**Mobile electric patient hoist: product brief**

**Who it is for**
- Care homes, hospitals and home-care services.
- One carer moves a person who cannot stand between bed, chair and floor without lifting by hand.

**What it must do**
- Lift and lower 150 kg in a four-loop sling. The loops are webbing, up to 8 mm thick. A slack loop must not jump off.
- Bring the sling's hanging points down to 550 mm or lower, and up to 1,400 mm or higher.
- Let the patient lean, with up to 70% of the weight on one end of the sling.
- Give at least 10 full lifts at rated load away from a wall socket.
- Stop at once in an emergency, and let the patient down if power fails.

**Where it must go**
- Under a bed with 130 mm of clearance.
- Around an armchair 750 mm wide, at its front end.
- Through a doorway 800 mm clear, rolling straight.
- The carer changes between these widths while holding the grips, with a patient on, using no more than 300 N.

**Transport**
- Folds or comes apart without tools to fit 1,600 x 800 x 500 mm.
- Total mass 45 kg or less.

**Strength and safety**
- Holds 225 kg without yielding.
- Takes a 300 N push or pull on either grip.
- Ready for type testing to ISO 10535.

**Environment**
- Indoors, 5 to 40 °C, wiped daily with disinfectant, occasional splashes.

**Business**
- 1,200 a year.
- Factory cost at or below €1,000.
- Processes and suppliers are open.

---

Fore-and-aft positions are measured from the leg pivots.

## What the brief turns into

**1. Load.** 150 kg is 1,472 N on the hooks. The 225 kg test is 1.5 times that. The patient hangs well ahead of any upright, so bending governs almost every piece.

**2. Floor plan.** A rigid base that passes an 800 mm doorway has at most 800 - 2 x 58 = 684 mm between its twin-wheel castors. The armchair needs 750 mm, so the legs must spread.

## Getting from floor height to bed height

**3. A swinging boom, not a sliding carriage.** The hooks hang about 170 mm below the hanger pin, so a carriage has to reach 1,570 mm. A one-piece mast that tall, folded forward on this base, makes a package about 1,710 mm long, against 1,600 mm allowed. A telescopic mast would fit, but needs costly guides. A boom on a shorter mast folds against it.

**4. Boom geometry.** The boom pivot stands 1,221 mm up and the hanger pin is 860 mm from it. The arched boom swings from 42° below level to 40° above, which takes the hanger pin from 648 to 1,778 mm.

**5. Actuator.** The brief's smallest travel needs 1,472 N x 0.85 m = 1,250 J, or 5.0 kN on average over a 250 mm stroke. This linkage peaks at 1.23 times its average, so a 6 kN unit falls short even before the boom's weight. I buy a 10 kN, 24 V unit with 250 mm stroke. Its worst place is the bottom: 1,472 N x 641.5 mm / 115.8 mm = 8.2 kN, or an estimated 8.6 kN with boom, spreader and friction. At 225 kg it has to hold 1.5 x 8.6 = 12.9 kN, so I buy only a unit whose maker guarantees 13 kN at rest. It only pushes, so it cannot drive the spreader down onto a patient. It has a brake, a safety nut and a collar for lowering by hand.

**6. Boom section.** An aluminium extrusion, 48.8 wide and 38.1 mm deep, has thick corners that take the saddle's M6 screws. The weakest section is at the front screws: 1,472 N x 653 mm / 7,070 mm³ = 136 MPa, and 204 MPa at 225 kg, against 240.

**7. Mast.** This is a 47.6 x 50.8 mm aluminium box with a 4.76 mm wall. At the lug screws it sees at most 1,472 N x 696 mm / 9,450 mm³ = 108 MPa. Boom, mast and legs in steel at the same sections would add about 15 kg. Thinner steel would win back much of that, but not the boom's screw corners.

## Legs that spread under a patient

**8. Pivoting legs.** Each aluminium leg turns 12.5° on a vertical pin, between a top plate and a floor plate. Open, there are 953 mm between the castor brackets, and about 865 mm with the castors turned inward. The load stays at least 200 mm behind the front wheels' contact points.

**9. Leg strength.** With the legs open, each front castor carries 584 N of the patient. At the pivot, 584 N x 856 mm / 6,170 mm³ = 81 MPa. A solid core bonded into the tail backs the bushes and takes the tie rod's ball stud.

**10. Foot pedal, not a second motor.** The handset could drive the legs, but a second actuator and its wiring work against the €1,000. A rocker pedal moves two tie rods through a crank plate.

**11. Locking.** A sprung bronze pin holds the crank plate at both ends of travel. The pedal's first 12° push the pin out by its cone. A peg then takes the crank plate through 44°. A push on a leg cannot free the pin.

**12. Low castors.** With 75 mm wheels the front castor screws top out at 109.5 mm. Wheels of 100 mm would bring them to about 134 mm, over the bed limit.

## Hanging the patient

**13. Hanger.** The stem swings on a cross pin, so the spreader hangs plumb. The spreader turns on two bushes, and the stem's head is one piece with it, so no nut carries the patient. A leaning patient bends both stem and hanger pin, so the stem is 25 mm thick and the pin 12 mm. At 225 kg, a 20 mm stem with a 10 mm pin would reach about 950 MPa across its pin hole, and the pin about 800 MPa. The pin's nose is 10 mm thick and takes the same clip as the actuator's pins.

**14. Hooks.** Four curled rods each leave a gap of about 10 mm for an 8 mm loop. A slack loop has to travel round the curl to escape.

## Folding without tools

**15. Two mast pins.** Pull the upper one and the mast turns forward on the lower one. With the actuator in place it stops at 73°, so spreader and actuator are unpinned first. The mast then reaches 98°, and the folded boom dips between the legs.

## Power

**16. Batteries.** Two 12 V, 2.9 Ah batteries sit in a box behind the mast. At 7 A and about 50 s, a lift takes 0.1 Ah. Even if the batteries give only half their rating at this draw, that is about 15 lifts. The stop button is on the box.

## Making it at 1,200 a year

- **Plates** (arms, cheeks, lug, head, saddle, pedal): S355, laser-cut in three main thicknesses, with pin holes finished in a jig. This needs jigs but no press tools, which the cost aim favours.
- **Beam, mast, braces:** sawn tube, drilled or coped.
- **Boom, legs:** extruded, bent soft, then aged. Holes stay in the straights.
- **Handles, spreader tubes, hooks:** tube and rod bending. The tubes have straights to clamp; the hooks' bends follow one another directly.
- **Castor brackets:** die-cast aluminium. At 2,400 a year, one die replaces a welded hollow; it asks for draft and even walls.
- **Box base and cover:** moulded ABS with draft and cored bosses. The cover laps over the base against splashes.
- **Pins, axles, stem:** turned or cold-headed steel, zinc plated, except the legs' bronze lock pin. The small load pins are hardened, and the stem is quenched and tempered to a yield point of at least 750 MPa.
- **Bought:** actuator, castors, batteries, handset, stop switch, ball joints, bushes, clips, screws.

## Order of assembly

1. Weld and coat base, lug, head, saddle, pedal and spreader.
2. Bond the cores into the legs and ream them together; fit bushes, brackets and castors.
3. Pin the legs to the base; fit the rear castors.
4. Fit spring, lock pin, pedal, crank plate and tie rods; set the legs parallel.
5. Screw lug and box rail to the mast; pin the mast between its cheeks.
6. Fit head, boom, axles and handles.
7. Pin the actuator, then hang the spreader.
8. Build the control box, plug in, proof-load, and set the current limit.

## Check against the brief

- **150 kg:** met by calculation, 8.6 kN of 10 kN.
- **Hook heights:** met, about 480 to 1,610 mm.
- **Loops:** the gap is met, about 10 mm for 8 mm. That a slack loop stays on is to be tested.
- **Leaning patient:** met by calculation. The lean puts 0.4 x 1,472 N x 241 mm = 142 Nm on the stem, or 93 MPa in its plain part. The section across its pin hole is much weaker: at 225 kg, 1.5 x 142 = 213 Nm on 472 mm³ gives 452 MPa, or about 460 MPa with the direct pull, against 750. The whole stem is thick, and its bushes with it: a thicker eye alone would not pass through them.
- **10 lifts:** to be tested; about 15 expected.
- **Stop and lowering without power:** both provided; to be tested.
- **Bed, 130 mm:** met, 109.5 mm at the front castors and 116 mm over the leg pivots.
- **Armchair, 750 mm:** met at the front, about 865 mm at worst. The legs narrow to 750 mm about 0.45 m further back.
- **Doorway, 800 mm:** met, 690 mm with the castors trailing. Castors turned sideways stick out further.
- **300 N to spread the legs:** to be tested; estimated at up to 270 N.
- **Folded size:** met, 1,415 x 690 x 427 mm, with spreader and actuator off as separate pieces.
- **45 kg:** to be weighed; estimated at 40 kg.
- **225 kg:** met by calculation in the frame parts below; not yet shown for the actuator. With the load centred, the boom reaches 204 MPa against 240, and the saddle web an estimated 300 MPa against 355. At the bottom the actuator has to hold 12.9 kN, more than its 10 kN rating, and less than 1% below the 13 kN to be guaranteed at rest. That is too close for an estimate: boom and spreader have to be weighed and the force worked out again, and the guarantee raised if need be, before an actuator is ordered. No maker is chosen yet, and such a unit may cost and weigh more. With a leaning patient the hanger pin carries 66 Nm on 167 mm³, or about 400 MPa against 900 for quenched and tempered 42CrMo4 this thin, and the ears at the boom's tip reach about 190 MPa against 240. No patient is lifted until the 225 kg test is passed, centred and leaning.
- **300 N on a grip:** to be tested; 20 MPa in the handle tube with the push at mid-grip.
- **ISO 10535, 5 to 40 °C, disinfectant, splashes:** to be tested.
- **€1,000:** not costed; parts and labour have to be priced before release. The pedal, the laser-cut plates and the bought actuator serve it.

One more weak spot is the overload cut-out. It has to trip between the 8.6 kN of a rated lift and the force of a 225 kg one, which falls to about 9 kN at the top of the stroke. That window is only about 5% wide, on estimated forces, so each hoist is set at its proof test. Whether the setting holds from 5 to 40 °C, and as the actuator wears, is still to be tested. If it drifts out of the window, the hoist needs a limit that follows the stroke, or a load cell at the hanger.

design.py (build123d, millimetres) builds the pieces and their assembly, and ends with product, the parts list, where each made piece names the folder of its shop programs. Its other words: bodies: what moves as one, the first standing still; joins: how the copies of a body hold; joints: a tree, each at 0 in the pose drawn; stops: copies that meet at the end of a range; loops: pins that close a linkage; followers: pushed along until they touch; rolls: how it runs on the floor; springs: their two ends; cables: drawn only; order: each copy with the way it comes from, and how far; show: about six seconds of the product at work; along: threaded on before the wire is fixed; bends: pressed aside as the other moves; carries: the load of its use; yearly: how many are made in a year; spec: the ratings, loads, sizes and flows of such a product; tolerances: datums, sizes and fits that matter, by piece. Part 1 of 3:

FILE: design.py
"""Mobile patient lift, 150 kg: steel base, aluminium legs, mast and boom, 24 V actuator, pedal-spread legs."""
from math import asin, atan2, cos, degrees, dist, hypot, radians, sin, sqrt, tan

from build123d import *


LOAD = 1472  # newtons on the hooks

# Stock and pivots
PLATE, SHEET, THIN = 6.35, 4.76, 3.04
PIN, PIN_HOLE = 15.875, 16  # frame pivots
SMALL_PIN, SMALL_HOLE = 9.95, 10.1  # the standard eyes of a lift actuator
HANGER_D, HANGER_HOLE = 11.95, 12.1  # the hanger pin's shank, which a leaning patient bends
BUSH_D, BUSH_L, BUSH_GRIP, FLANGE_D, FLANGE = 18, 12, 0.06, 24, 1  # flanged plain bearing 16 x 18 x 12
EYE_BUSH = (10, 14, 8)  # plain bearing in the saddle
PLAY, WELD_PLAY, END_PLAY = 0.25, 0.5, 0.6  # a side on cut pieces, a side in welded forks, along pins and the stem
CLEAR = {4: 4.5, 5: 5.5, 6: 6.6, 8: 9, 10: 11}
SUNK = {4: 8.96, 5: 11.2, 6: 13.44}  # heads of ISO 10642
BUTTON = {4: (7.6, 2.2), 6: (10.5, 3.3), 8: (14, 4.4), 10: (17.5, 5.5)}  # heads of ISO 7380
GROOVE_D, GROOVE_W, E_CLIP_D, E_CLIP = 8, 1.05, 16, 1  # DIN 6799 size 8
R_CLIP = {PIN: (3, 10.5), SMALL_PIN: (2, 6)}  # wire and eye radius of DIN 11024 clips
DRILLED_NOSE, GROOVED_NOSE = 7, 4.5  # of pins, beyond their end play
WASHER_D, WASHER = 30, 2.5  # ISO 7093 M10
TAPPED = 24  # depth of the M10 holes in pins

# Legs; x = 0 is their pivot
LEG_W, LEG_H, LEG_WALL, LEG_Z = 38.1, 44.45, 4.6, 78
PIVOT_Y, LEG_TAIL, LEG_REACH, LEG_SPREAD = 274, 132, 855, 12.5
CRANK_X, CRANK_ANGLE, CRANK_R, CRANK_OFFSET = 90, 8, 500, 42
CRANK_RUN = (CRANK_OFFSET - 2 * CRANK_R * (1 - cos(radians(CRANK_ANGLE)))) / sin(radians(CRANK_ANGLE))
CRANK_END = CRANK_X + 2 * CRANK_R * sin(radians(CRANK_ANGLE)) + CRANK_RUN * cos(radians(CRANK_ANGLE))
TIP_TOP, TIP_LOW = -53, -87  # the mitre, from the castor
TIP_BLEND = 7
TIP_KNEE = TIP_LOW + TIP_BLEND, LEG_H / 2 + TIP_LOW - TIP_TOP - TIP_BLEND * tan(radians(22.5))
CORE_W, CORE_H, CORE_FRONT, STUD_HOLE = 28.575, 34.925, 75, 22
NOSE_R, NOSE_TOP, NOSE_SEAT, BRACKET_W, CAST_WALL = 23.5, 23.5, 3, 40, 4
TONGUE_END, TONGUE_SCREWS, TONGUE_BOSS, TONGUE_ROOM = -135, (-120, -97), 12, 10.5
TONGUE_FLOOR = LEG_WALL - LEG_H / 2
BRACKET_BELLY = [(-78, TONGUE_FLOOR), (-32, NOSE_SEAT)]

# Base
ARM_GAP = LEG_H + 2 * (FLANGE + WELD_PLAY)
ARM_LOW, ARM_HIGH = LEG_Z - ARM_GAP / 2, LEG_Z + ARM_GAP / 2
DECK = ARM_HIGH + PLATE
EAR_R, ARM_INNER, ARM_HEEL, REAR_CASTOR = 25, 220, -135, (-268, 310)
OVERRUN = 1  # past the pedal's stops, a knocked leg's tail meets the wall or the end plate
WALL_Y = PIVOT_Y + LEG_W / 2 + OVERRUN
BEAM_W, BEAM_H, BEAM_WALL, BEAM_R, BEAM_FRONT = 101.6, 57.15, 4.76, 7, 8
VENT = 6  # under the beam
BEAM_BACK = BEAM_FRONT - BEAM_W
BEAM_HALF = PIVOT_Y - LEG_W / 2 / cos(radians(LEG_SPREAD)) + BEAM_BACK * tan(radians(LEG_SPREAD)) - PLATE - OVERRUN
WHEEL_R, WHEEL_W, CASTOR_W, TRAIL = 37.5, 18, 58, 23
HOOD_R, FRONT_NECK, REAR_NECK = 41, 79, 90
BRAKE_PIVOT = (-TRAIL - 35, 47)

# Pedal, crank plate and tie rods
POST_D, HUB_D, HUB_L = 25.4, 28.575, 24
CRANK_PLATE_X = -LEG_TAIL + PLATE  # front faces
PEDAL_X = CRANK_PLATE_X + FLANGE + PLATE
HUB_X = PEDAL_X - PLATE + HUB_L
POST_L, POST_JOURNAL = BEAM_BACK - HUB_X - FLANGE, HUB_L + 2 * FLANGE + PLATE + PLAY
ARM_ANGLE, PEDAL_R, PEDAL_BOSS, PEDAL_CRANK, CRANK_TILT = 38, 195, 25, 42, 22  # the pads stand clear of the tie rods and face a treading foot
TAB_W, TAB_L, TAB_R = 30, 44, 11
PAD_WALL, PAD_GRIP = 5, 0.5
STUD_RISE, STUD_L, BALL_D, SOCKET_L, NUT_M8 = 13, 16.5, 13, 30, 4  # ball joint DIN 71802 M8
BALL_X = -LEG_TAIL - STUD_RISE
CRANK_Y, CRANK_Z = (PEDAL_CRANK * f(radians(CRANK_TILT)) for f in (sin, cos))
TIE_SPAN = hypot(PIVOT_Y - CRANK_Y, CRANK_Z)
TIE_D, TIE_THREAD, TIE_IN = 9.525, 22, 12
TIE_L = TIE_SPAN - 2 * (SOCKET_L - TIE_IN)
OPEN_X, OPEN_Y = BALL_X * cos(radians(LEG_SPREAD)), PIVOT_Y + BALL_X * sin(radians(LEG_SPREAD))
CRANK_SWING = CRANK_TILT - degrees(asin((PEDAL_CRANK**2 + OPEN_Y**2 + (OPEN_X - BALL_X) ** 2 - TIE_SPAN**2) / (2 * PEDAL_CRANK * OPEN_Y)))

# Leg lock: a sprung pin stands through the pedal in a hole of the crank plate. In its first degrees the pedal turns alone
# and pushes the pin back by its cone; then one of its two pegs takes the crank plate along, until it meets the pin's housing.
FREE_TURN, DETENT_R = 12, 42
PEDAL_TILT, PEDAL_SWING = CRANK_TILT + FREE_TURN / 2, CRANK_SWING + FREE_TURN
DETENT_PIN, DETENT_PIN_L, DETENT_SLOPE, DETENT_NOSE, DETENT_BITE = 20.637, 20, 40, 8, 3.7
DETENT_SEAT, DETENT_HOLE = 20, 8.6
DETENT_D, DETENT_BORE, DETENT_SPIGOT, DETENT_FLOOR = 28.575, 21, (25, 34), 4
PEG_D, PEG_HOLE, PEG_L = 9.55, 9.5, 20  # pressed into reamed holes, so that no bead meets housing or crank plate
DETENT_L = BEAM_BACK - PEDAL_X - 1
CONE_LOW, CONE_HIGH = ((d - DETENT_SEAT) / 2 * tan(radians(DETENT_SLOPE)) for d in (DETENT_NOSE, DETENT_PIN))
SPRING_D, SPRING_WIRE, SPRING_COILS, SPRING_FREE = 19, 1.8, 5, 43
SPRING_X = BEAM_BACK + DETENT_SPIGOT[1] - DETENT_FLOOR
SPRING_L = SPRING_X - PEDAL_X - CONE_HIGH - DETENT_PIN_L

# Mast; places on it are (forward, along), from the lock pin
LEAN, LOCK_PIN = 17.5, (-65, 310)
MAST_D, MAST_W, MAST_WALL, MAST_FOOT, MAST_TOP = 47.625, 50.8, 4.76, -167, 810
FORK = MAST_W + 2 * WELD_PLAY
FOLD_PIN, STOW_HOLE, LOW_EYE = (10, -124), (-12, -102), (66, 105)
FOLDED, STOW_D = 98, 10.2  # folded so far, a hole in the mast's foot meets the cheeks' small hole, and the boom rides as high as the base
LOW_AXLE, HEAD_HOLE, BOOM_PIVOT = (0, 702), (0, 785), (87, 928)
BACK_PLATE = (-38, 16)
LUG_IN, LUG_ENDS, LUG_HOLE = 32, (-46, 121), (45, 18)
LUG_SCREWS = (-28, 38, 104)
KEEPER_L, KEEPER_W, KEEPER_LEAN = 78.5, 18, 4  # from the lug's small hole to the tip of the folded boom
STRIP_W, STRIP_T, STRIP_END = 25.4, 9.525, 16
HEAD_R, HEAD_BACK_R, HEAD_BACK, STRAP_R, STRAP_FROM, STRAP_ARC = 26, 230, (160, -133), 224, 152, 26
HEAD_EYELET = (-42, -68, 8)
HANDLE_D, HANDLE_WALL, HANDLE_R, HANDLE_Y = 28.575, 2.5, 70, 200
COLLAR_D, COLLAR_L, SLEEVE_D, SLEEVE_L, HANDLE_SCREW = 38.1, 8, 23.1, 30, 16
HEAD_Y = FORK / 2 + SHEET
AXLE_HALF = HEAD_Y + COLLAR_L + SLEEVE_L
MAST = Pos(LOCK_PIN[0], 0, LOCK_PIN[1]) * Rot(0, -LEAN, 0)

# Boom; places on it are (along, down), from its pivot
BOOM_H, BOOM_W, BOOM_WEB, BOOM_FLANGE, BOOM_PAD, BOOM_RIBS = 38.1, FORK - 2 * (FLANGE + WELD_PLAY), 4.5, 5, 9, (-9, 0, 9)
BOOM_RISE, BOOM_TAIL, BOOM_RUN, BOOM_ANGLE, BOOM_R, BOOM_NOSE = 16, 18, 345, 42.5, 600, 107
TIP_R, TIP_TAPER, TIP_SLOT = 15, 30, 40
TOP_EYE = (183, 63)
BOOM_SLEEVE = 22
SADDLE_ENDS, SADDLE_W = (67, 271), 47.6
SADDLE_SEAT, SADDLE_RELIEF = (130, 228), 0.8  # the strip bears on the boom only here, so that its slim ends don't bend with it
SADDLE_SCREWS = [(x, y) for x in (SADDLE_SEAT[0] + 10, SADDLE_SEAT[1] - 10) for y in (-14.5, 14.5)]
SADDLE_FOOT = BOOM_H / 2 + PLATE

# Actuator; heights from its lower eye
CLOSED, STROKE, EYE_D, EYE_W, EYE_SLOT, ROD_D = 660, 250, 28, 31, 8.1, 22  # closed length and stroke
CASE_LOW, CASE_HIGH, CASE_W, TUBE_TOP, PISTON_L = 26, 138, 72, 542, 30
KNOB_D, KNOB_L, KNOB_DROP = 50, 37, 22

# Hanger and spreader; heights from the hanger pin
KNUCKLE_D, KNUCKLE_W, KNUCKLE_BORE, KNUCKLE_DEPTH = 50, 39.5, 25, 40  # the bore is reamed, so that the set screw can't push the stem off the pin's line
STEM_D, STEM_TOP, STEM_HEAD, STEM_SLEEVE = 24.96, 14, (33, 6), (28, 1.2)
BAR_D, BAR_WALL, BAR_X, BAR_Z, BAR_LEAN = 22.225, 2, 30, -60, 40
BAR_MIDDLE, BAR_ANGLE, BAR_R, BAR_RUN, SPREADER_TURN = 76, 37, 60, 172, -5
BRACE_D, BRACE_WALL, BRACE_AT = 15.875, 1.5, 62
COVER_L, COVER_SKIRT, COVER_HALF, HUB_SCREW_Y = 72, 9, BAR_X + 1.5, 27  # the hub is a plate welded under the bars, and a bent cover
HUB_TOP, HUB_LOW = BAR_Z + BAR_D / 2 + SHEET, BAR_Z - BAR_D / 2 - PLATE
LIP_W, LIP_R, LIP_L = 30, 8, 16
SWIVEL_BUSH, THRUST_D, THRUST = (25, 28, 11.5), 35, 1.5  # flanged plain bearing
BOSS_D, BOSS_L, BOSS_HOLE, SPACER_D, SPACER_L = 34.925, 32, 36, 10, 22
CUP_TOP, CUP_D, CUP_H, CUP_BORE, CUP_FLOOR, CUP_HOLE = 39, 50, 22, 35, 5, 26
CUP_Z, STEM_SLEEVE_Z = HUB_LOW - THRUST, HUB_LOW + BOSS_L + THRUST
STEM_SLEEVE_L = -KNUCKLE_D / 2 - END_PLAY - STEM_SLEEVE_Z
HOOK_D, HOOK_R, HOOK_SHANK, HOOK_LIFT, HOOK_TWIST = 9.525, 21, 30, 25, 30
BAR_SLOPE = degrees(asin(sin(radians(BAR_ANGLE)) * cos(radians(BAR_LEAN))))
BRACE_SPLAY = degrees(asin(sin(radians(BAR_ANGLE)) * sin(radians(BAR_LEAN))))

# Control box: x along the mast from its lower end, z away from the mast
BOX_AT, BOX_L, BOX_W, BOX_H, BOX_R, BOX_WALL, DRAFT = 258, 400, 110, 69, 10, 3, 1.5
BOX_SLOPE, CHIN_L, CHIN_W, CHIN_H = (14, 40), 17, 92, 30
BOX_SCREWS = [(x, y) for x in (13, 134, 267) for y in (-40, 40)]
TOWER_H, BOX_FIXINGS, FIXING_HOLE, RAIL_SCREWS = 52, (11, 130, 389, 267), 5.5, (60, 200, 340)
BOX_VENT, VENT_Z, VENT_PITCH = 4, 42, 8  # downward, for the buzzer and for air
GAS_VENT, GAS_VENTS = 3, [(388, y) for y in (-32, -25, 25, 32)]  # above the batteries, toward the mast
RAIL_W, RAIL_ENDS = 40, (-6, 406)
STOP_X, STOP_HOLE, STOP_COLLAR, STOP_DEPTH, STOP_TRAVEL = 140, 22.5, 17, 40, 4  # the standard 22 mm panel hole
STOP_KEY = (12.9, 3.2)  # its key recess to IEC 60947-5-1
OUTLET_Z, OUTLETS = 15, [(-27, 12.2), (0, 8.2), (27, 12.2)]  # M12 socket, 5.5 mm charging jack, M12 socket
SOCKET_TAIL, PLUG_END = 13, 36
BATTERY, BATTERY_X, TAB_Y, TAB_Z, FOAM, FOAM_R = (99, 79, 56), (206.5, 327.5), 22, 40, (36, 50, 9.5), 5
STANDOFF_L, BATTERY_BAR, BOX_WASHER = 55, (80, 18, 3), 0.8
BOARD, BOARD_X, BOARD_Z = (100, 70, 1.6), 71, 9
BOARD_HOLES = [(x, y) for x in (-45, 45) for y in (-30, 30)]
TERMINAL_PITCH = 5.08
TERMINALS = {"battery": (42, 12, 2), "stop": (42, -12, 2), "motor": (-42, 17, 2), "charger": (-42, 2, 2), "handset": (-42, -15.5, 3)}  # x, y, poles
HANDSET, HANDSET_AT = (24, 46, 146), (37, -92, -74)

BASE = (Align.CENTER, Align.CENTER, Align.MIN)
HANG = (Align.CENTER, Align.CENTER, Align.MAX)


def on_mast(place):
    point = (MAST * Pos(place[0], 0, place[1])).position
    return point.X, point.Z


def polar(angle, along, across=0):
    a = radians(angle)
    return along * cos(a) - across * sin(a), along * sin(a) + across * cos(a)


def outline(*corners):
    """A face whose edge runs anticlockwise round circles (x, y, r): r > 0 is a lobe, r < 0 a hollow, no r a sharp corner."""
    corners = [(*c, 0)[:3] for c in corners]
    pairs = list(zip(corners, corners[1:] + corners[:1]))
    ways = [degrees(atan2(b[1] - a[1], b[0] - a[0]) - asin((b[2] - a[2]) / dist(a[:2], b[:2]))) for a, b in pairs]
    touch = lambda c, way: Vector(c[:2]) + Vector(polar(way, 0, -c[2]))
    edges = []
    for (a, b), before, way in zip(pairs, ways[-1:] + ways, ways):
        if a[2]:
            turn = (way - before) % 360 - 360 * (a[2] < 0)
            edges.append(Edge.make_three_point_arc(touch(a, before), touch(a, before + turn / 2), touch(a, way)))
        edges.append(Edge.make_line(touch(a, way), touch(b, way)))
    return Face(Wire(edges))


def slab(x0, x1, y0, y1, r):
    return outline((x0 + r, y0 + r, r), (x1 - r, y0 + r, r), (x1 - r, y1 - r, r), (x0 + r, y1 - r, r))


def plate(face, thickness, holes=()):
    """A flat piece on z = 0, with holes (x, y, d)."""
    with BuildPart() as piece:
        with BuildSketch():
            add(face)
            for x, y, d in holes:
                with Locations((x, y)):
                    Circle(d / 2, mode=Mode.SUBTRACT)
        extrude(amount=thickness)
    return piece.part


def turned(*profile):
    """A profile of (diameter, z), revolved about z."""
    with BuildPart() as piece:
        with BuildSketch(Plane.XZ):
            Polygon(*[(d / 2, z) for d, z in profile], align=None)
        revolve(axis=Axis.Z)
    return piece.part


def housing(bore, d, length, edge):
    """A chamfered sleeve that takes two bushes."""
    return turned((bore, 0), (d - 2 * edge, 0), (d, edge), (d, length - edge), (d - 2 * edge, length), (bore, length))


def drilled(d, depth):
    """What a drill takes out, from z = 0 down."""
    return turned((0, 0), (0, -depth - 0.3 * d), (d, -depth), (d, 0))


def tube(d, wall=0):
    with BuildSketch() as section:
        Circle(d / 2)
        if wall:
            Circle(d / 2 - wall, mode=Mode.SUBTRACT)
    return section.face()


def box_tube(w, h, wall, r):
    with BuildSketch() as section:
        RectangleRounded(w, h, r)
        inner = (w - 2 * wall, h - 2 * wall)
        RectangleRounded(*inner, r - wall, mode=Mode.SUBTRACT) if r > wall else Rectangle(*inner, mode=Mode.SUBTRACT)
    return section.face()


def stations(moves, start=Location()):
    """The frames along a bender's moves: the stock runs along x and bends toward y."""
    frames = [start]
    for move, size, *radius in moves:
        if move == "BEND":
            frames.append(frames[-1] * Pos(0, radius[0]) * Rot(0, 0, size) * Pos(0, -radius[0]))
        else:
            frames.append(frames[-1] * (Pos(size, 0) if move == "FEED" else Rot(size, 0, 0)))
    return frames


def bent(section, moves, start=Location()):
    with BuildPart() as piece:
        for frame, (move, size, *radius) in zip(stations(moves, start), moves):
            face, plane = frame * Plane.YZ.location * section, Plane(frame)
            if move == "FEED":
                extrude(face, size, dir=plane.x_dir)
            elif move == "BEND":
                revolve(face, Axis(plane.origin + plane.y_dir * radius[0], plane.z_dir), size)
    return piece.part


# ---- Base weldment

def make_cross_beam():
    with BuildPart() as beam:
        with BuildSketch(Plane.XZ):
            with Locations((BEAM_FRONT - BEAM_W / 2, DECK - BEAM_H / 2)):
                add(box_tube(BEAM_W, BEAM_H, BEAM_WALL, BEAM_R))
        extrude(amount=BEAM_HALF, both=True)
        with Locations(Plane.YZ.offset(BEAM_BACK)):
            for y, d in ((0, PIN_HOLE), (DETENT_R, DETENT_SPIGOT[0])):
                with Locations((y, LEG_Z)):
                    Cylinder(d / 2, 2 * BEAM_R, mode=Mode.SUBTRACT)
        with Locations((BEAM_FRONT - BEAM_W / 2, 0, DECK - BEAM_H)):
            Cylinder(VENT / 2, 2 * BEAM_R, mode=Mode.SUBTRACT)
    return beam.part


def make_end_plate():
    return plate(outline((BEAM_BACK, ARM_LOW), (BEAM_FRONT, ARM_LOW), (BEAM_FRONT, ARM_HIGH), (BEAM_BACK, ARM_HIGH)), PLATE)


def make_arm_plate():
    face = outline((0, PIVOT_Y, EAR_R), (-205, PIVOT_Y + EAR_R + 40, -40), (*REAR_CASTOR, 27), (-170, ARM_INNER + 130, 130),
                   (BEAM_BACK, ARM_INNER), (BEAM_BACK, BEAM_HALF), (BEAM_FRONT, BEAM_HALF))
    return plate(face, PLATE, [(0, PIVOT_Y, PIN_HOLE), (*REAR_CASTOR, CLEAR[10])])


def make_arm_floor():
    face = outline((0, PIVOT_Y, EAR_R), (ARM_HEEL, PIVOT_Y + EAR_R), (ARM_HEEL + 15, BEAM_HALF + 15, 15), (BEAM_FRONT, BEAM_HALF))
    return plate(face, PLATE, [(0, PIVOT_Y, PIN_HOLE)])


def make_arm_wall():
    return plate(outline((-16, ARM_LOW), (-16, ARM_HIGH), (-218, ARM_HIGH), (-218, ARM_HIGH - 4), (-212, 52, -42), (ARM_HEEL, ARM_LOW + 45, 45)), SHEET)


def make_mast_cheek():
    front, back = MAST_D / 2 + 1, -MAST_D / 2 - SHEET
    face = outline((BEAM_BACK, DECK), (BEAM_FRONT, DECK), (BEAM_FRONT, 70), (20, 66, -4), (29, 63, 4), (14, 100, 20), (*on_mast((front - 12, 10)), 12),
                   (*on_mast((back + 4, 17)), 4), on_mast((back, -42)), (BEAM_BACK + 30, 200, 30))
    return plate(face, PLATE, [(*LOCK_PIN, PIN_HOLE), (*on_mast(FOLD_PIN), PIN_HOLE), (*on_mast(STOW_HOLE), STOW_D)])


def make_back_plate():
    low, high = BACK_PLATE
    return plate(outline((-FORK / 2, low), (FORK / 2, low), (FORK / 2, high), (-FORK / 2, high)), SHEET)


def make_pedal_post():
    end = POST_L + POST_JOURNAL
    with BuildPart() as post:
        add(turned((0, -6), (PIN - 1, -6), (PIN, -5.5), (PIN, 0), (POST_D, 0), (POST_D, POST_L), (PIN, POST_L), (PIN, end - 0.5), (PIN - 1, end), (0, end)))
        add(Pos(0, 0, end) * drilled(10, TAPPED), mode=Mode.SUBTRACT)
    return post.part


def make_detent_housing():
    d, low = DETENT_SPIGOT[0] - PLAY, -DETENT_SPIGOT[1]
    return turned((0, low), (d - 1, low), (d, low + 0.5), (d, 0), (DETENT_D, 0), (DETENT_D, DETENT_L), (DETENT_BORE, DETENT_L),
                  (DETENT_BORE, low + DETENT_FLOOR), (0, low + DETENT_FLOOR))


# ---- Legs

def leg_moves(side):
    return [("FEED", LEG_TAIL + CRANK_X), ("BEND", CRANK_ANGLE, CRANK_R), ("FEED", CRANK_RUN), ("TURN", 180),
            ("BEND", CRANK_ANGLE, CRANK_R), ("FEED", LEG_REACH + TIP_TOP + 2 - CRANK_END)], Pos(-LEG_TAIL, 0) * Rot(90 - 90 * side, 0, 0)

def make_leg(side):
    with BuildPart() as leg:
        add(bent(box_tube(LEG_W, LEG_H, LEG_WALL, LEG_WALL), *leg_moves(side)))
        with BuildSketch(Plane.XZ):
            with Locations((LEG_REACH, 0)):
                add(outline((TIP_LOW, -LEG_H), (0, -LEG_H), (0, LEG_H / 2 - TIP_TOP), (*TIP_KNEE, TIP_BLEND)))
        extrude(amount=CRANK_OFFSET + LEG_W, both=True, mode=Mode.SUBTRACT)
        Cylinder(BUSH_D / 2, LEG_H, mode=Mode.SUBTRACT)
        with Locations(*[(LEG_REACH + x, side * CRANK_OFFSET, 0) for x in TONGUE_SCREWS]):
            Cylinder(CLEAR[6] / 2, LEG_H, align=HANG, mode=Mode.SUBTRACT)
    return leg.part


def make_left_leg():
    return make_leg(1)


def make_right_leg():
    return make_leg(-1)


def make_leg_core():
    """Bonded into the leg's tail with epoxy and reamed with it: it bridges the pivot hole, backs the bushes and takes the ball stud."""
    with BuildPart() as core:
        with BuildSketch(Plane.YZ.offset(-LEG_TAIL)):
            Rectangle(CORE_W, CORE_H)
        extrude(amount=LEG_TAIL + CORE_FRONT)
        Cylinder(BUSH_D / 2, CORE_H, mode=Mode.SUBTRACT)
        add(Pos(-LEG_TAIL, 0) * Rot(0, -90, 0) * drilled(8, STUD_HOLE), mode=Mode.SUBTRACT)
    return core.part

def make_leg_pin():
    half = ARM_GAP / 2 + PLATE
    with BuildPart() as pin:
        add(turned((0, -half), (PIN - 1, -half), (PIN, 0.5 - half), (PIN, half - 0.5), (PIN - 1, half), (0, half)))
        with Locations(Pos(0, 0, half), Pos(0, 0, -half) * Rot(180, 0, 0)):
            add(drilled(10, TAPPED), mode=Mode.SUBTRACT)
    return pin.part


def bracket_nose(inset, rear, top, draft):
    def plan(z):
        less = inset + (z - TONGUE_FLOOR) * tan(radians(draft))
        half, flare, end = BRACKET_W / 2 - less, BRACKET_W / 2 + 60, rear + less - inset
        return Pos(0, 0, z) * outline((end, -half), (-40, -flare, -60 - less), (0, 0, NOSE_R - less), (-40, flare, -60 - less), (end, half)).outer_wire()
    return Solid.make_loft([plan(TONGUE_FLOOR), plan(top)], ruled=True)


def bracket_form():
    """The castor bracket's outside: a nose, and a tongue that enters the leg."""
    with BuildPart() as form:
        add(bracket_nose(0, TIP_LOW - 5, NOSE_TOP, DRAFT))
        fillet(form.edges().group_by(Axis.Z)[-1], 3)
        with BuildSketch(Plane.XZ):
            add(outline((TIP_LOW, TONGUE_FLOOR), (NOSE_R + 1, TONGUE_FLOOR), (NOSE_R + 1, 30), (TIP_TOP + 0.4 + 30 - LEG_H / 2, 30), (*TIP_KNEE, TIP_BLEND - 0.3)))
        extrude(amount=NOSE_R + 1, both=True, mode=Mode.INTERSECT)
        half = LEG_W / 2 - LEG_WALL - PLAY
        extrude(Pos(0, 0, TONGUE_FLOOR) * slab(TONGUE_END, TIP_TOP + 3, -half, half, 3), -2 * TONGUE_FLOOR - 2 * PLAY, taper=1)
    return form.part


def under_belly():
    """All that lies below the bracket's parting line."""
    (x0, z0), (x1, z1) = BRACKET_BELLY
    return Solid.extrude(Plane.XZ.offset(-80) * outline((-200, -80), (80, -80), (80, z1), (x1, z1), (x0, z0), (-200, z0)), (0, -160, 0))


def nose_room():
    """The hollow under the nose; it runs back under the mitre, and up into the tongue's root."""
    mitre = Plane((TIP_TOP + CAST_WALL, 0, LEG_H / 2), z_dir=(-1, 0, 1))
    with BuildPart() as root:
        extrude(Pos(0, 0, TONGUE_FLOOR) * slab(TIP_LOW + CAST_WALL, TIP_TOP + 4, -TONGUE_ROOM, TONGUE_ROOM, 3), -2 * TONGUE_FLOOR - CAST_WALL, taper=DRAFT)
        fillet(root.edges().group_by(Axis.Z)[-1], 1.5)
    with BuildPart() as room:
        add(bracket_nose(CAST_WALL, TIP_LOW + CAST_WALL + 1, NOSE_TOP - CAST_WALL, 2))
        split(bisect_by=mitre.offset(-1), keep=Keep.BOTTOM)
        add(turned((0, NOSE_SEAT - 1), (20, NOSE_SEAT - 1), (21.5, NOSE_TOP), (0, NOSE_TOP)), mode=Mode.SUBTRACT)
        fillet(room.edges().filter_by(lambda e: e.bounding_box().min.Z > NOSE_SEAT or e.length > 30 and e.center().Z > 0), 1.5)
        add(root.part)
        add(turned((0, NOSE_SEAT - 2), (CLEAR[10] + 1.5, NOSE_SEAT - 2), (CLEAR[10], NOSE_TOP), (0, NOSE_TOP)))
    return room.part


def tongue_pilots():
    return [Pos(x, 0, TONGUE_FLOOR) * Solid.make_cone(2.3, 1.9, TONGUE_BOSS) for x in TONGUE_SCREWS]


def bracket_casting():
    """Die casting: the nose is cored from below, the tongue from above."""
    with BuildPart() as tongue_room:
        extrude(Pos(0, 0, NOSE_TOP) * slab(TONGUE_END + CAST_WALL, TIP_LOW + 1, -TONGUE_ROOM, TONGUE_ROOM, 3), TONGUE_FLOOR + CAST_WALL - NOSE_TOP, taper=DRAFT)
        fillet(tongue_room.edges().group_by(Axis.Z)[0], 1)
        with Locations(*[(x, 0, TONGUE_FLOOR) for x in TONGUE_SCREWS]):
            Cone(6.5, 6, TONGUE_BOSS, align=BASE, mode=Mode.SUBTRACT)
        fillet(tongue_room.edges().filter_by(GeomType.CIRCLE).filter_by(lambda e: e.radius > 6.1 and e.is_closed), 0.8)
    return bracket_form() - under_belly() - nose_room() - tongue_room.part - tongue_pilots()


def make_castor_bracket():
    with BuildPart() as bracket:
        add(bracket_casting())
        with Locations(*[(x, 0, TONGUE_FLOOR) for x in TONGUE_SCREWS]):
            Cylinder(3, TONGUE_BOSS, align=BASE, mode=Mode.SUBTRACT)
    return bracket.part


# ---- Pedal

PEG_ANGLE = 2 * degrees(asin((DETENT_D + PEG_D) / 4 / DETENT_R))
SEATS = [polar(180 - PEDAL_TILT + turn, DETENT_R) for turn in (0, PEDAL_SWING)]
PEDAL_STOPS = [polar(180 - PEDAL_TILT + turn, DETENT_R) for turn in (-PEG_ANGLE, PEDAL_SWING + PEG_ANGLE)]
LOCK_HOLES = [polar(180 - CRANK_TILT + turn, DETENT_R) for turn in (0, CRANK_SWING)]
CRANK_PINS = [(0, PEDAL_CRANK), (0, -PEDAL_CRANK)]
PAD_X, PAD_Y = polar(ARM_ANGLE, PEDAL_R)
TAB_Y0 = PAD_Y - TAB_R - PLATE / 2
TAB_ROOTS = [Pos(side * PAD_X, TAB_Y0) for side in (1, -1)]


def pedal_blank():
    """A flat V. Its slot lets the lock pin's nose pass; the pin's cone drops into a seat at each end."""
    inner, outer = PAD_X - TAB_W / 2, PAD_X + TAB_W / 2
    arm = [(outer - 20, TAB_Y0 - 12, 20), (outer, TAB_Y0), (inner, TAB_Y0), (inner - 12, TAB_Y0 - 2, -12)]
    far_arm = [(-x, *rest) for x, *rest in reversed(arm)]
    rim = DETENT_SEAT / 2 + PLATE
    with BuildSketch() as slot:
        SlotArc(Edge.make_circle(DETENT_R, start_angle=180 - PEDAL_TILT, end_angle=180 - PEDAL_TILT + PEDAL_SWING), DETENT_HOLE)
        with Locations(*SEATS):
            Circle(DETENT_SEAT / 2)
        fillet(slot.vertices().filter_by(lambda v: abs(abs(hypot(v.X, v.Y) - DETENT_R) - DETENT_HOLE / 2) < 0.01), 2)
    face = outline((0, 0, PEDAL_BOSS), *arm, (0, PEDAL_CRANK, -13), (*PEDAL_STOPS[0], 10), (-60, 62, -12), *far_arm, (-76, 6, -20),
                   (*SEATS[1], rim), (*PEDAL_STOPS[1], 10), (0, -PEDAL_CRANK, -13))
    return plate(face - slot.face(), PLATE, [(0, 0, HUB_D + PLAY), *[(*p, PEG_HOLE) for p in PEDAL_STOPS]])


def make_pedal():
    with BuildPart() as pedal:
        add(pedal_blank())
        for root in TAB_ROOTS:
            start = root * Pos(0, 0, PLATE / 2) * Plane.YZ.location
            add(bent(Face.make_rect(PLATE, TAB_W), [("BEND", 90, TAB_R + PLATE / 2), ("FEED", TAB_L)], start))
    return pedal.part


def make_crank_plate():
    """The lobes round its lock holes are as large as the pin's housing: a peg that meets both has brought the hole in line."""
    top, bottom = [(*p, 10) for p in CRANK_PINS]
    face = outline(bottom, (0, 0, 20), top, (*polar(124, 33), -8), *[(*p, DETENT_D / 2) for p in LOCK_HOLES], (*polar(236, 33), -8))
    return plate(face, PLATE, [(0, 0, BUSH_D), *[(*p, 8.2) for p in CRANK_PINS], *[(*p, DETENT_HOLE) for p in LOCK_HOLES]])


def make_detent_pin():
    """Greased; z = 0 is the pedal's face, and the nose points down."""
    tip, top = -PLATE - FLANGE - DETENT_BITE, CONE_HIGH + DETENT_PIN_L
    return turned((0, tip), (DETENT_NOSE - 0.8, tip), (DETENT_NOSE, tip + 0.4), (DETENT_NOSE, CONE_LOW), (DETENT_PIN, CONE_HIGH), (DETENT_PIN, top - 0.5), (DETENT_PIN - 1, top), (0, top))


def make_pedal_hub():
    return housing(BUSH_D, HUB_D, HUB_L, 1)


def make_pedal_stop():
    """Pressed in against a depth stop, until its rear end is level with the crank plate's back."""
    end = [(0, 0), (PEG_D - 0.6, 0), (PEG_D, 0.8)]
    return turned(*end, *[(d, PEG_L - z) for d, z in reversed(end)])


def make_pedal_pad():
    """A rubber sleeve, stretched over the pedal's tab."""
    with BuildPart() as pad:
        with BuildSketch():
            RectangleRounded(TAB_W + 2 * PAD_WALL, PLATE + 2 * PAD_WALL, PAD_WALL)
        extrude(amount=TAB_L + PAD_WALL, taper=0.5)
        fillet(pad.edges().group_by(Axis.Z)[-1], 2)
        Box(TAB_W - 2 * PAD_GRIP, PLATE - 2 * PAD_GRIP, TAB_L, align=BASE, mode=Mode.SUBTRACT)
    return pad.part


def make_tie_rod():
    end = [(0, 0), (6.4, 0), (8, 0.8), (8, TIE_THREAD), (TIE_D, TIE_THREAD + 1)]
    return turned(*end, *[(d, TIE_L - z) for d, z in reversed(end)])


def make_detent_spring():
    return plate(tube(SPRING_D, SPRING_WIRE), SPRING_L)


# ---- Mast, head and handles

PIVOT, LOW_PIN, HANDLE_FOOT = on_mast(BOOM_PIVOT), on_mast(LOW_EYE), on_mast(LOW_AXLE)
HANDLE_SPAN = dist(BOOM_PIVOT, LOW_AXLE)
STOWED = Vector(FOLD_PIN) + (Vector(STOW_HOLE) - FOLD_PIN).rotate(Axis.Z, FOLDED)
MAST_HOLES = [(0, 0, PIN_HOLE), (*FOLD_PIN, PIN_HOLE), (STOWED.X, STOWED.Y, STOW_D), (*LOW_AXLE, PIN_HOLE), (*HEAD_HOLE, 10.2)]
LUG_HOLES = [(*LOW_EYE, SMALL_HOLE), (*LUG_HOLE, 8.4)]
HANDLE_MOVES = [("FEED", HANDLE_Y - HANDLE_R - HEAD_Y - COLLAR_L), ("BEND", 90, HANDLE_R), ("FEED", HANDLE_SPAN - 2 * HANDLE_R),
                ("BEND", 90, HANDLE_R), ("FEED", HANDLE_Y - HANDLE_R - HEAD_Y - COLLAR_L)]


def make_mast():
    with BuildPart() as mast:
        with BuildSketch(Plane.XY.offset(MAST_FOOT)):
            add(box_tube(MAST_D, MAST_W, MAST_WALL, MAST_WALL))
        extrude(amount=MAST_TOP - MAST_FOOT)
        for x, z, d in MAST_HOLES:
            with Locations((x, 0, z)):
                Cylinder(d / 2, MAST_W, rotation=(90, 0, 0), mode=Mode.SUBTRACT)
        with Locations(*[Pos(0, 0, z) * Rot(0, 90, 0) for z in LUG_SCREWS]):
            Cylinder(CLEAR[8] / 2, MAST_D, align=BASE, mode=Mode.SUBTRACT)
        with Locations(*[Pos(0, 0, BOX_AT + x) * Rot(0, -90, 0) for x in RAIL_SCREWS]):
            Cylinder(2, MAST_D, align=BASE, mode=Mode.SUBTRACT)
    return mast.part


def make_lug_cheek():
    low, high = LUG_ENDS
    return plate(outline((MAST_D / 2, low), (42, low + 10, 10), (77, 72, -14), (90, high - 20, 10), (92, high - 8, 8), (MAST_D / 2, high)), SHEET, LUG_HOLES)


def make_lug_back():
    low, high = LUG_ENDS
    return plate(outline((low, -LUG_IN / 2), (high, -LUG_IN / 2), (high, LUG_IN / 2), (low, LUG_IN / 2)), SHEET, [(x, 0, CLEAR[8]) for x in LUG_SCREWS])


def make_boom_keeper():
    """Lies in the lug. With the actuator off it swings out between the ears of the folded boom, and takes the hanger pin."""
    return plate(outline((0, 0, KEEPER_W / 2), (KEEPER_L, 0, KEEPER_W / 2)), THIN, [(0, 0, 8.4), (KEEPER_L, 0, HANGER_D + 1)])


def make_nut_strip():
    face = Pos(sum(LUG_SCREWS[::2]) / 2, 0) * Face.make_rect(LUG_SCREWS[-1] - LUG_SCREWS[0] + 2 * STRIP_END, STRIP_W)
    return plate(face, STRIP_T, [(x, 0, 8) for x in LUG_SCREWS])


def make_head_plate():
    """About the boom's pivot."""
    foot, pin = [tuple(a - b for a, b in zip(on_mast(p), PIVOT)) for p in (LOW_AXLE, HEAD_HOLE)]
    face = outline((0, 0, HEAD_R), (*HEAD_BACK, HEAD_BACK_R), (*foot, HEAD_R + 0.5), (HEAD_R - 150, -170, 150))
    return plate(face, SHEET, [(0, 0, PIN_HOLE), (*foot, PIN_HOLE), (*pin, 10.2), HEAD_EYELET])


def make_head_strap():
    return bent(Face.make_rect(THIN, FORK), [("BEND", STRAP_ARC, STRAP_R)])


def make_handle_axle():
    with BuildPart() as axle:
        add(turned((0, -AXLE_HALF), (PIN - 2, -AXLE_HALF), (PIN, 1 - AXLE_HALF), (PIN, AXLE_HALF - 1), (PIN - 2, AXLE_HALF), (0, AXLE_HALF)))
        with Locations(*[(0, 0, side * (HEAD_Y + COLLAR_L + HANDLE_SCREW)) for side in (-1, 1)]):
            Cylinder(3, PIN + 1, rotation=(0, 90, 0), mode=Mode.SUBTRACT)
    return axle.part


def make_handle_collar():
    with BuildPart() as collar:
        add(turned((PIN_HOLE, -COLLAR_L), (COLLAR_D, -COLLAR_L), (COLLAR_D, -2), (COLLAR_D - 4, 0), (SLEEVE_D, 0), (SLEEVE_D, SLEEVE_L - 1), (SLEEVE_D - 2, SLEEVE_L), (PIN_HOLE, SLEEVE_L)))
        with Locations((0, 0, HANDLE_SCREW)):
            Cylinder(CLEAR[6] / 2, COLLAR_D, rotation=(0, 90, 0), mode=Mode.SUBTRACT)
    return collar.part


def make_handle():
    with BuildPart() as handle:
        add(bent(tube(HANDLE_D, HANDLE_WALL), HANDLE_MOVES))
        with Locations((HANDLE_SCREW, 0), (HANDLE_SCREW, HANDLE_SPAN)):
            Cylinder(CLEAR[6] / 2, HANDLE_D, align=BASE, mode=Mode.SUBTRACT)
    return handle.part


MAST_PIN = (PIN, FORK + 2 * PLATE, 28)  # diameter, grip, head
LUG_PIN = (SMALL_PIN, LUG_IN + 2 * SHEET, 28)
STOW_PIN = (SMALL_PIN, MAST_PIN[1], LUG_PIN[2])  # the lug pin again, where it locks the folded mast
PIN_HEAD, DIMPLE, DIMPLE_R = 4.5, (3, 1.5), 6
ROD_PIN = (SMALL_PIN, EYE_D, 22)
HANGER_PIN = (SMALL_PIN, BOOM_W, 20)
HEAD_PIN = (SMALL_PIN, 2 * HEAD_Y, 17)  # holds the head on the mast


def pin_profile(d, grip, head, nose):
    """A headed pin: the head lies on z = 0, the shank points down."""
    end = grip + END_PLAY + nose
    return [(0, -end), (d - 1.6, -end), (d, 0.4 * nose - end), (d, 0), (head, 0), (head, PIN_HEAD - 1.5), (head - 3, PIN_HEAD), (0, PIN_HEAD)]


def cross_hole(d, grip, head):
    """Height and size of the hole for a pin's R-clip."""
    wire, _ = R_CLIP[d]
    return -grip - END_PLAY - wire / 2, wire + 0.5


def drilled_pin(d, grip, head):
    z, size = cross_hole(d, grip, head)
    with BuildPart() as pin:
        add(turned(*pin_profile(d, grip, head, DRILLED_NOSE)))
        with Locations((0, 0, z)):
            Cylinder(size / 2, head, rotation=(0, 90, 0), mode=Mode.SUBTRACT)
    return pin.part


def grooved_pin(d, grip, head):
    with BuildPart() as pin:
        add(turned(*pin_profile(d, grip, head, GROOVED_NOSE)))
        add(Pos(0, 0, -grip - END_PLAY - GROOVE_W) * ring(GROOVE_D, head, GROOVE_W), mode=Mode.SUBTRACT)
    return pin.part


def make_mast_pin():
    return drilled_pin(*MAST_PIN)


def make_lug_pin():
    z, size = cross_hole(*LUG_PIN)
    with BuildPart() as pin:
        add(drilled_pin(*STOW_PIN))
        with Locations((0, 0, z)):
            Cylinder(size / 2, LUG_PIN[2], rotation=(0, 90, 0), mode=Mode.SUBTRACT)
        with Locations((DIMPLE_R, 0, PIN_HEAD), (-DIMPLE_R, 0, PIN_HEAD)):
            add(drilled(*DIMPLE), mode=Mode.SUBTRACT)
    return pin.part


def make_rod_pin():
    return drilled_pin(*ROD_PIN)


def make_hanger_pin():
    """Thick where it bears; its nose takes the small clip."""
    with BuildPart() as pin:
        add(drilled_pin(*HANGER_PIN))
        add(turned((0, 0), (HANGER_D, 0), (HANGER_D, 0.5 - BOOM_W), (HANGER_D - 1, -BOOM_W), (0, -BOOM_W)))
    return pin.part


def make_head_pin():
    return grooved_pin(*HEAD_PIN)


# ---- Boom

BOOM_MOVES = [("FEED", BOOM_TAIL + BOOM_RUN), ("BEND", BOOM_ANGLE, BOOM_R), ("FEED", BOOM_NOSE + TIP_R + 2)]
BOOM_TIP = stations(BOOM_MOVES, Pos(-BOOM_TAIL, 0))[2] * Pos(BOOM_NOSE, 0)


def boom_section():
    """The extrusion's outline and hollow: fluted webs, and thick corners that take the saddle's screws."""
    h, w, inner = BOOM_H / 2, BOOM_W / 2, BOOM_W / 2 - BOOM_WEB
    web = [(-h, w - 3), (1 - h, w - 1), (3 - h, w), *[(x + dx, w - dy) for x in BOOM_RIBS for dx, dy in ((-2, 0), (-1, 0.8), (1, 0.8), (2, 0))], (h - 3, w), (h - 1, w - 1), (h, w - 3)]
    quarter = [(BOOM_FLANGE - h, 6), (BOOM_PAD - h, 10), (BOOM_PAD - h, inner - 1), (BOOM_PAD - h + 1, inner)]
    hollow = quarter + [(-x, y) for x, y in reversed(quarter)]
    return [[*[(x, -y) for x, y in half], *reversed(half)] for half in (web, hollow)]


def make_boom():
    outer, hollow = boom_section()
    with BuildPart() as boom:
        add(bent(outline(*outer) - outline(*hollow), BOOM_MOVES, Pos(-BOOM_TAIL, 0)))
        with BuildSketch(Plane(BOOM_TIP)):
            Rectangle(2 * TIP_TAPER, BOOM_H + 2)
            add(outline((-TIP_TAPER, -BOOM_H / 2), (0, 0, TIP_R), (-TIP_TAPER, BOOM_H / 2)), mode=Mode.SUBTRACT)
            Circle(HANGER_HOLE / 2)
        extrude(amount=BOOM_W, both=True, mode=Mode.SUBTRACT)
        with Locations(BOOM_TIP):
            Box(2 * TIP_TAPER, 2 * BOOM_H, TIP_SLOT, mode=Mode.SUBTRACT)
        Cylinder(BOOM_SLEEVE / 2, BOOM_W, mode=Mode.SUBTRACT)
        with Locations(*[Pos(x, 0, y) * Rot(-90, 0, 0) for x, y in SADDLE_SCREWS]):
            Cylinder(3, BOOM_H, align=BASE, mode=Mode.SUBTRACT)
    return boom.part


def make_boom_sleeve():
    """Pressed through both webs; it backs the pivot's bushes over their whole length."""
    return housing(BUSH_D, BOOM_SLEEVE + BUSH_GRIP, BOOM_W, 0.5)


def saddle_blank():
    return plate(slab(*SADDLE_ENDS, -SADDLE_W / 2, SADDLE_W / 2, 4), PLATE)


def make_saddle_strip():
    with BuildPart() as strip:
        add(saddle_blank())
        for end, seat in zip(SADDLE_ENDS, SADDLE_SEAT):
            with Locations(((end + seat) / 2, 0)):
                Box(abs(end - seat), SADDLE_W, SADDLE_RELIEF, align=BASE, mode=Mode.SUBTRACT)
        with Locations(*[(x, y, PLATE) for x, y in SADDLE_SCREWS]):
            CounterSinkHole(CLEAR[6] / 2, SUNK[6] / 2, counter_sink_angle=90)
    return strip.part

def make_saddle_web():
    rear, front = SADDLE_ENDS[0] + 4, SADDLE_ENDS[1]
    face = outline((rear, SADDLE_FOOT), (front, SADDLE_FOOT), (front - 4, 29, 4), (216, 57, -17), (*TOP_EYE, 13), (154, 62, -13), (rear + 4, 31, 4))
    return plate(face, PLATE, [(*TOP_EYE, EYE_BUSH[1])])


# ---- Hanger and spreader

BAR_HALF = [("FEED", BAR_RUN), ("BEND", BAR_ANGLE, BAR_R)]
BAR_MOVES = [*BAR_HALF, ("FEED", BAR_MIDDLE), *reversed(BAR_HALF)]
BAR_START = (stations(BAR_HALF)[-1] * Pos(BAR_MIDDLE / 2, 0)).inverse()
BAR_PLACES = [Rot(0, 0, turn) * Pos(BAR_X, 0, BAR_Z) * Rot(0, 90 - BAR_LEAN, 0) * Rot(0, 0, -90) for turn in (0, 180)]
BAR_END = stations(BAR_MOVES, BAR_PLACES[0] * BAR_START)[-1]
BRACE_END = (BAR_END * Pos(BRACE_AT - BAR_RUN, 0)).position

def make_knuckle():
    half = KNUCKLE_W / 2
    with BuildPart() as knuckle:
        add(turned((HANGER_HOLE, -half), (KNUCKLE_D - 4, -half), (KNUCKLE_D, 2 - half), (KNUCKLE_D, half - 2), (KNUCKLE_D - 4, half), (HANGER_HOLE, half)))
        add(Pos(0, -KNUCKLE_D / 2) * Rot(90, 0, 0) * drilled(KNUCKLE_BORE, KNUCKLE_DEPTH), mode=Mode.SUBTRACT)
        Cylinder(2.5, KNUCKLE_D, rotation=(0, 90, 0), align=BASE, mode=Mode.SUBTRACT)  # a set screw, tightened with the hanger pin in, keeps it on the stem while the spreader is off
    return knuckle.part


def make_hanger_stem():
    """One piece from the hanger pin to the head that the spreader hangs on."""
    (head, high), seat = STEM_HEAD, CUP_Z - CUP_FLOOR
    with BuildPart() as stem:
        add(turned((0, seat - high), (head - 2, seat - high), (head, seat - high + 1), (head, seat), (STEM_D, seat), (STEM_D, STEM_TOP - 1), (STEM_D - 2, STEM_TOP), (0, STEM_TOP)))
        Cylinder(HANGER_HOLE / 2, head, rotation=(90, 0, 0), mode=Mode.SUBTRACT)
    return stem.part


def make_stem_sleeve():
    """Keeps the spreader from riding up the stem."""
    return plate(tube(*STEM_SLEEVE), STEM_SLEEVE_L)


def make_hanger_cup():
    return turned((CUP_HOLE, 0), (CUP_HOLE, -CUP_FLOOR), (CUP_BORE, -CUP_FLOOR), (CUP_BORE, -CUP_H), (CUP_D, -CUP_H), (CUP_D, 8 - CUP_H), (CUP_TOP, 0))


def lip_outline():
    return outline((0, -LIP_W / 2), (LIP_L - 10, 0, 10), (0, LIP_W / 2))


def make_hub_cover():
    """Wraps over both bars, and dips between them at each end; z = 0 is their centre line."""
    r = BAR_D / 2 + SHEET / 2
    moves = [("FEED", COVER_SKIRT), ("BEND", 90, r), ("FEED", 2 * COVER_HALF), ("BEND", 90, r), ("FEED", COVER_SKIRT)]
    with BuildPart() as cover:
        add(bent(Face.make_rect(SHEET, COVER_L), moves, Plane((COVER_HALF + r, 0, -COVER_SKIRT), (0, 0, 1), (0, -1, 0)).location))
        for side in (-1, 1):
            root = Plane((0, side * COVER_L / 2, r), (0, side, 0), (-side, 0, 0)).location
            curl = [("BEND", 90, LIP_R + SHEET / 2)]
            add(bent(Face.make_rect(SHEET, LIP_W), curl, root))
            add(stations(curl, root)[-1] * Rot(90, 0, 0) * Pos(0, 0, -SHEET / 2) * plate(lip_outline(), SHEET))
        Hole(BOSS_HOLE / 2)
        with Locations(*[(0, y, HUB_TOP - BAR_Z) for y in (-HUB_SCREW_Y, HUB_SCREW_Y)]):
            CounterSinkHole(CLEAR[5] / 2, SUNK[5] / 2, counter_sink_angle=90)
    return cover.part


def make_hub_plate():
    return plate(slab(-BAR_X - 6, BAR_X + 6, -COVER_L / 2, COVER_L / 2, 6), PLATE, [(0, 0, BOSS_D + PLAY), (0, -HUB_SCREW_Y, 5), (0, HUB_SCREW_Y, 5)])


def make_hub_boss():
    return housing(SWIVEL_BUSH[1], BOSS_D, BOSS_L, 0.5)


def make_spreader_bar():
    return bent(tube(BAR_D, BAR_WALL), BAR_MOVES, BAR_START)


def make_spreader_brace():
    """Both ends are coped to the bars."""
    with BuildPart() as brace:
        extrude(Plane.YZ * tube(BRACE_D, BRACE_WALL), BRACE_END.X, both=True)
        with Locations(*[Pos(side * BRACE_END.X, 0) * Rot(0, side * BRACE_SPLAY, 0) for side in (-1, 1)]):
            Cylinder(BAR_D / 2, 3 * BAR_D, mode=Mode.SUBTRACT)
    return brace.part


def hook_moves(hand):
    """A shank, a lift, and a full curl that passes beside itself and ends in a tail."""
    return [("FEED", HOOK_SHANK), ("BEND", round(BAR_SLOPE) + HOOK_LIFT, HOOK_R), ("TURN", 180), ("BEND", 180, HOOK_R), ("TURN", -hand * HOOK_TWIST), ("BEND", 190, HOOK_R), ("FEED", 12)]


def make_left_hook():
    return bent(tube(HOOK_D), hook_moves(1))


def make_right_hook():
    return bent(tube(HOOK_D), hook_moves(-1))


# ---- Control box

OUTLET_PLACES = [Pos(-CHIN_L, y, 0) * Rot(0, DRAFT, 0) * Pos(0, 0, OUTLET_Z) * Rot(0, -90, 0) for y, _ in OUTLETS]
VENT_PLACES = [Rot(0, DRAFT, 0) * Pos(0, k * VENT_PITCH, VENT_Z) * Rot(0, -90, 0) for k in range(-3, 4)]
COVER_HOLES = [*zip(OUTLET_PLACES, [d for _, d in OUTLETS]), *[(place, BOX_VENT) for place in VENT_PLACES]]


def box_form(inset):
    """The box's outside, or with inset its room: a long case with a sloping top end, and a low chin for the leads."""
    run, drop = BOX_SLOPE
    slope = Pos(BOX_L, 0, BOX_H - drop) * Rot(0, -degrees(atan2(run, drop)), 0) * Pos(-inset, 0)
    with BuildPart() as case:
        extrude(slab(inset, BOX_L - inset, inset - BOX_W / 2, BOX_W / 2 - inset, BOX_R - inset), BOX_H - inset, taper=DRAFT)
        split(bisect_by=Plane(slope * Plane.YZ.location), keep=Keep.BOTTOM)
        fillet(case.edges().group_by(Axis.Z)[-1], 4 - inset)
    with BuildPart() as chin:
        extrude(slab(inset - CHIN_L, 2 * BOX_R, inset - CHIN_W / 2, CHIN_W / 2 - inset, 6 - inset), CHIN_H - inset, taper=DRAFT)
        fillet(chin.edges().group_by(Axis.Z)[-1], 4 - inset)
        add(case.part)
    return chin.part


def cover_shell():
    with BuildPart() as cover:
        add(box_form(0))
        add(box_form(BOX_WALL), mode=Mode.SUBTRACT)
        split(bisect_by=Plane.XY.offset(BOX_WALL))
        with Locations(*BOX_SCREWS):
            add(turned((2.9, TOWER_H), (7, TOWER_H), (7.4, BOX_H - BOX_WALL), (2.6, BOX_H - BOX_WALL)))
        fillet(cover.edges().filter_by(GeomType.CIRCLE).filter_by(lambda e: e.is_closed and 3.6 < e.radius < 3.8), 0.8)
        with Locations((STOP_X, 0, BOX_H)):
            Hole(STOP_HOLE / 2, BOX_WALL)
            Box(*STOP_KEY, BOX_WALL, align=(Align.MIN, Align.CENTER, Align.MAX), mode=Mode.SUBTRACT)
    return cover.part


def make_box_cover():
    with BuildPart() as cover:
        add(cover_shell())
        for place, d in COVER_HOLES:
            with Locations(place):
                Hole(d / 2, BOX_WALL + 1)
    return cover.part


def tower_room():
    return turned((0, 0), (10, 0), (8.2, TOWER_H - BOX_WALL), (4, TOWER_H - BOX_WALL), (4, TOWER_H), (0, TOWER_H))


def make_box_base():
    length, width, _ = BATTERY
    with BuildPart() as base:
        add(box_form(0))
        split(bisect_by=Plane.XY.offset(BOX_WALL), keep=Keep.BOTTOM)
        with BuildSketch(Plane.XY.offset(BOX_WALL)):  # the lip that the cover laps over
            for inset, mode in ((BOX_WALL + 0.5, Mode.ADD), (BOX_WALL + 2, Mode.SUBTRACT)):
                add(slab(inset, BOX_L - inset, inset - BOX_W / 2, BOX_W / 2 - inset, BOX_R - inset) + slab(inset - CHIN_L, 2 * BOX_R, inset - CHIN_W / 2, CHIN_W / 2 - inset, 3), mode=mode)
        extrude(amount=2)
        for x in BATTERY_X:
            fence = Pos(x, 0, BOX_WALL) * slab(-length / 2 - 2.8, length / 2 + 2.8, -width / 2 - 2.8, width / 2 + 2.8, 3)
            extrude(fence, 10, taper=1)
            extrude(Pos(x, 0, BOX_WALL) * slab(-length / 2 - 1, length / 2 + 1, -width / 2 - 1, width / 2 + 1, 1.2), 10, taper=-1, mode=Mode.SUBTRACT)
        with Locations(*BOX_SCREWS):
            Cone(7, 6, TOWER_H, align=BASE)
            add(tower_room(), mode=Mode.SUBTRACT)
        with Locations(*[(BOARD_X + x, y) for x, y in BOARD_HOLES]):
            add(turned((2.2, BOX_WALL), (6.4, BOX_WALL), (6, BOARD_Z), (2.35, BOARD_Z)))
        floor = base.faces().filter_by(Plane.XY).filter_by_position(Axis.Z, BOX_WALL - 0.1, BOX_WALL + 0.1)
        fillet([edge for face in floor.sort_by(SortBy.AREA)[-3:] for edge in face.edges()], 0.5)
        with Locations(*[(x, 0, BOX_WALL) for x in BOX_FIXINGS]):
            Hole(FIXING_HOLE / 2)
        with Locations(*[(x, y, BOX_WALL) for x, y in GAS_VENTS]):
            Hole(GAS_VENT / 2, BOX_WALL)
    return base.part


def make_box_rail():
    with BuildPart() as rail:
        add(plate(slab(*RAIL_ENDS, -RAIL_W / 2, RAIL_W / 2, 6), SHEET, [(x, 0, 4) for x in BOX_FIXINGS]))
        with Locations(*[(x, 0, SHEET) for x in RAIL_SCREWS]):
            CounterSinkHole(CLEAR[4] / 2, SUNK[4] / 2, counter_sink_angle=90)
    return rail.part


def make_battery_pad():
    return plate(slab(-FOAM[0] / 2, FOAM[0] / 2, -FOAM[1] / 2, FOAM[1] / 2, FOAM_R), FOAM[2])


def make_battery_bar():
    """Keeps both batteries in while the cover is off."""
    length, width, thickness = BATTERY_BAR
    return plate(slab(-length / 2, length / 2, -width / 2, width / 2, 5), thickness, [(0, 0, CLEAR[4])])
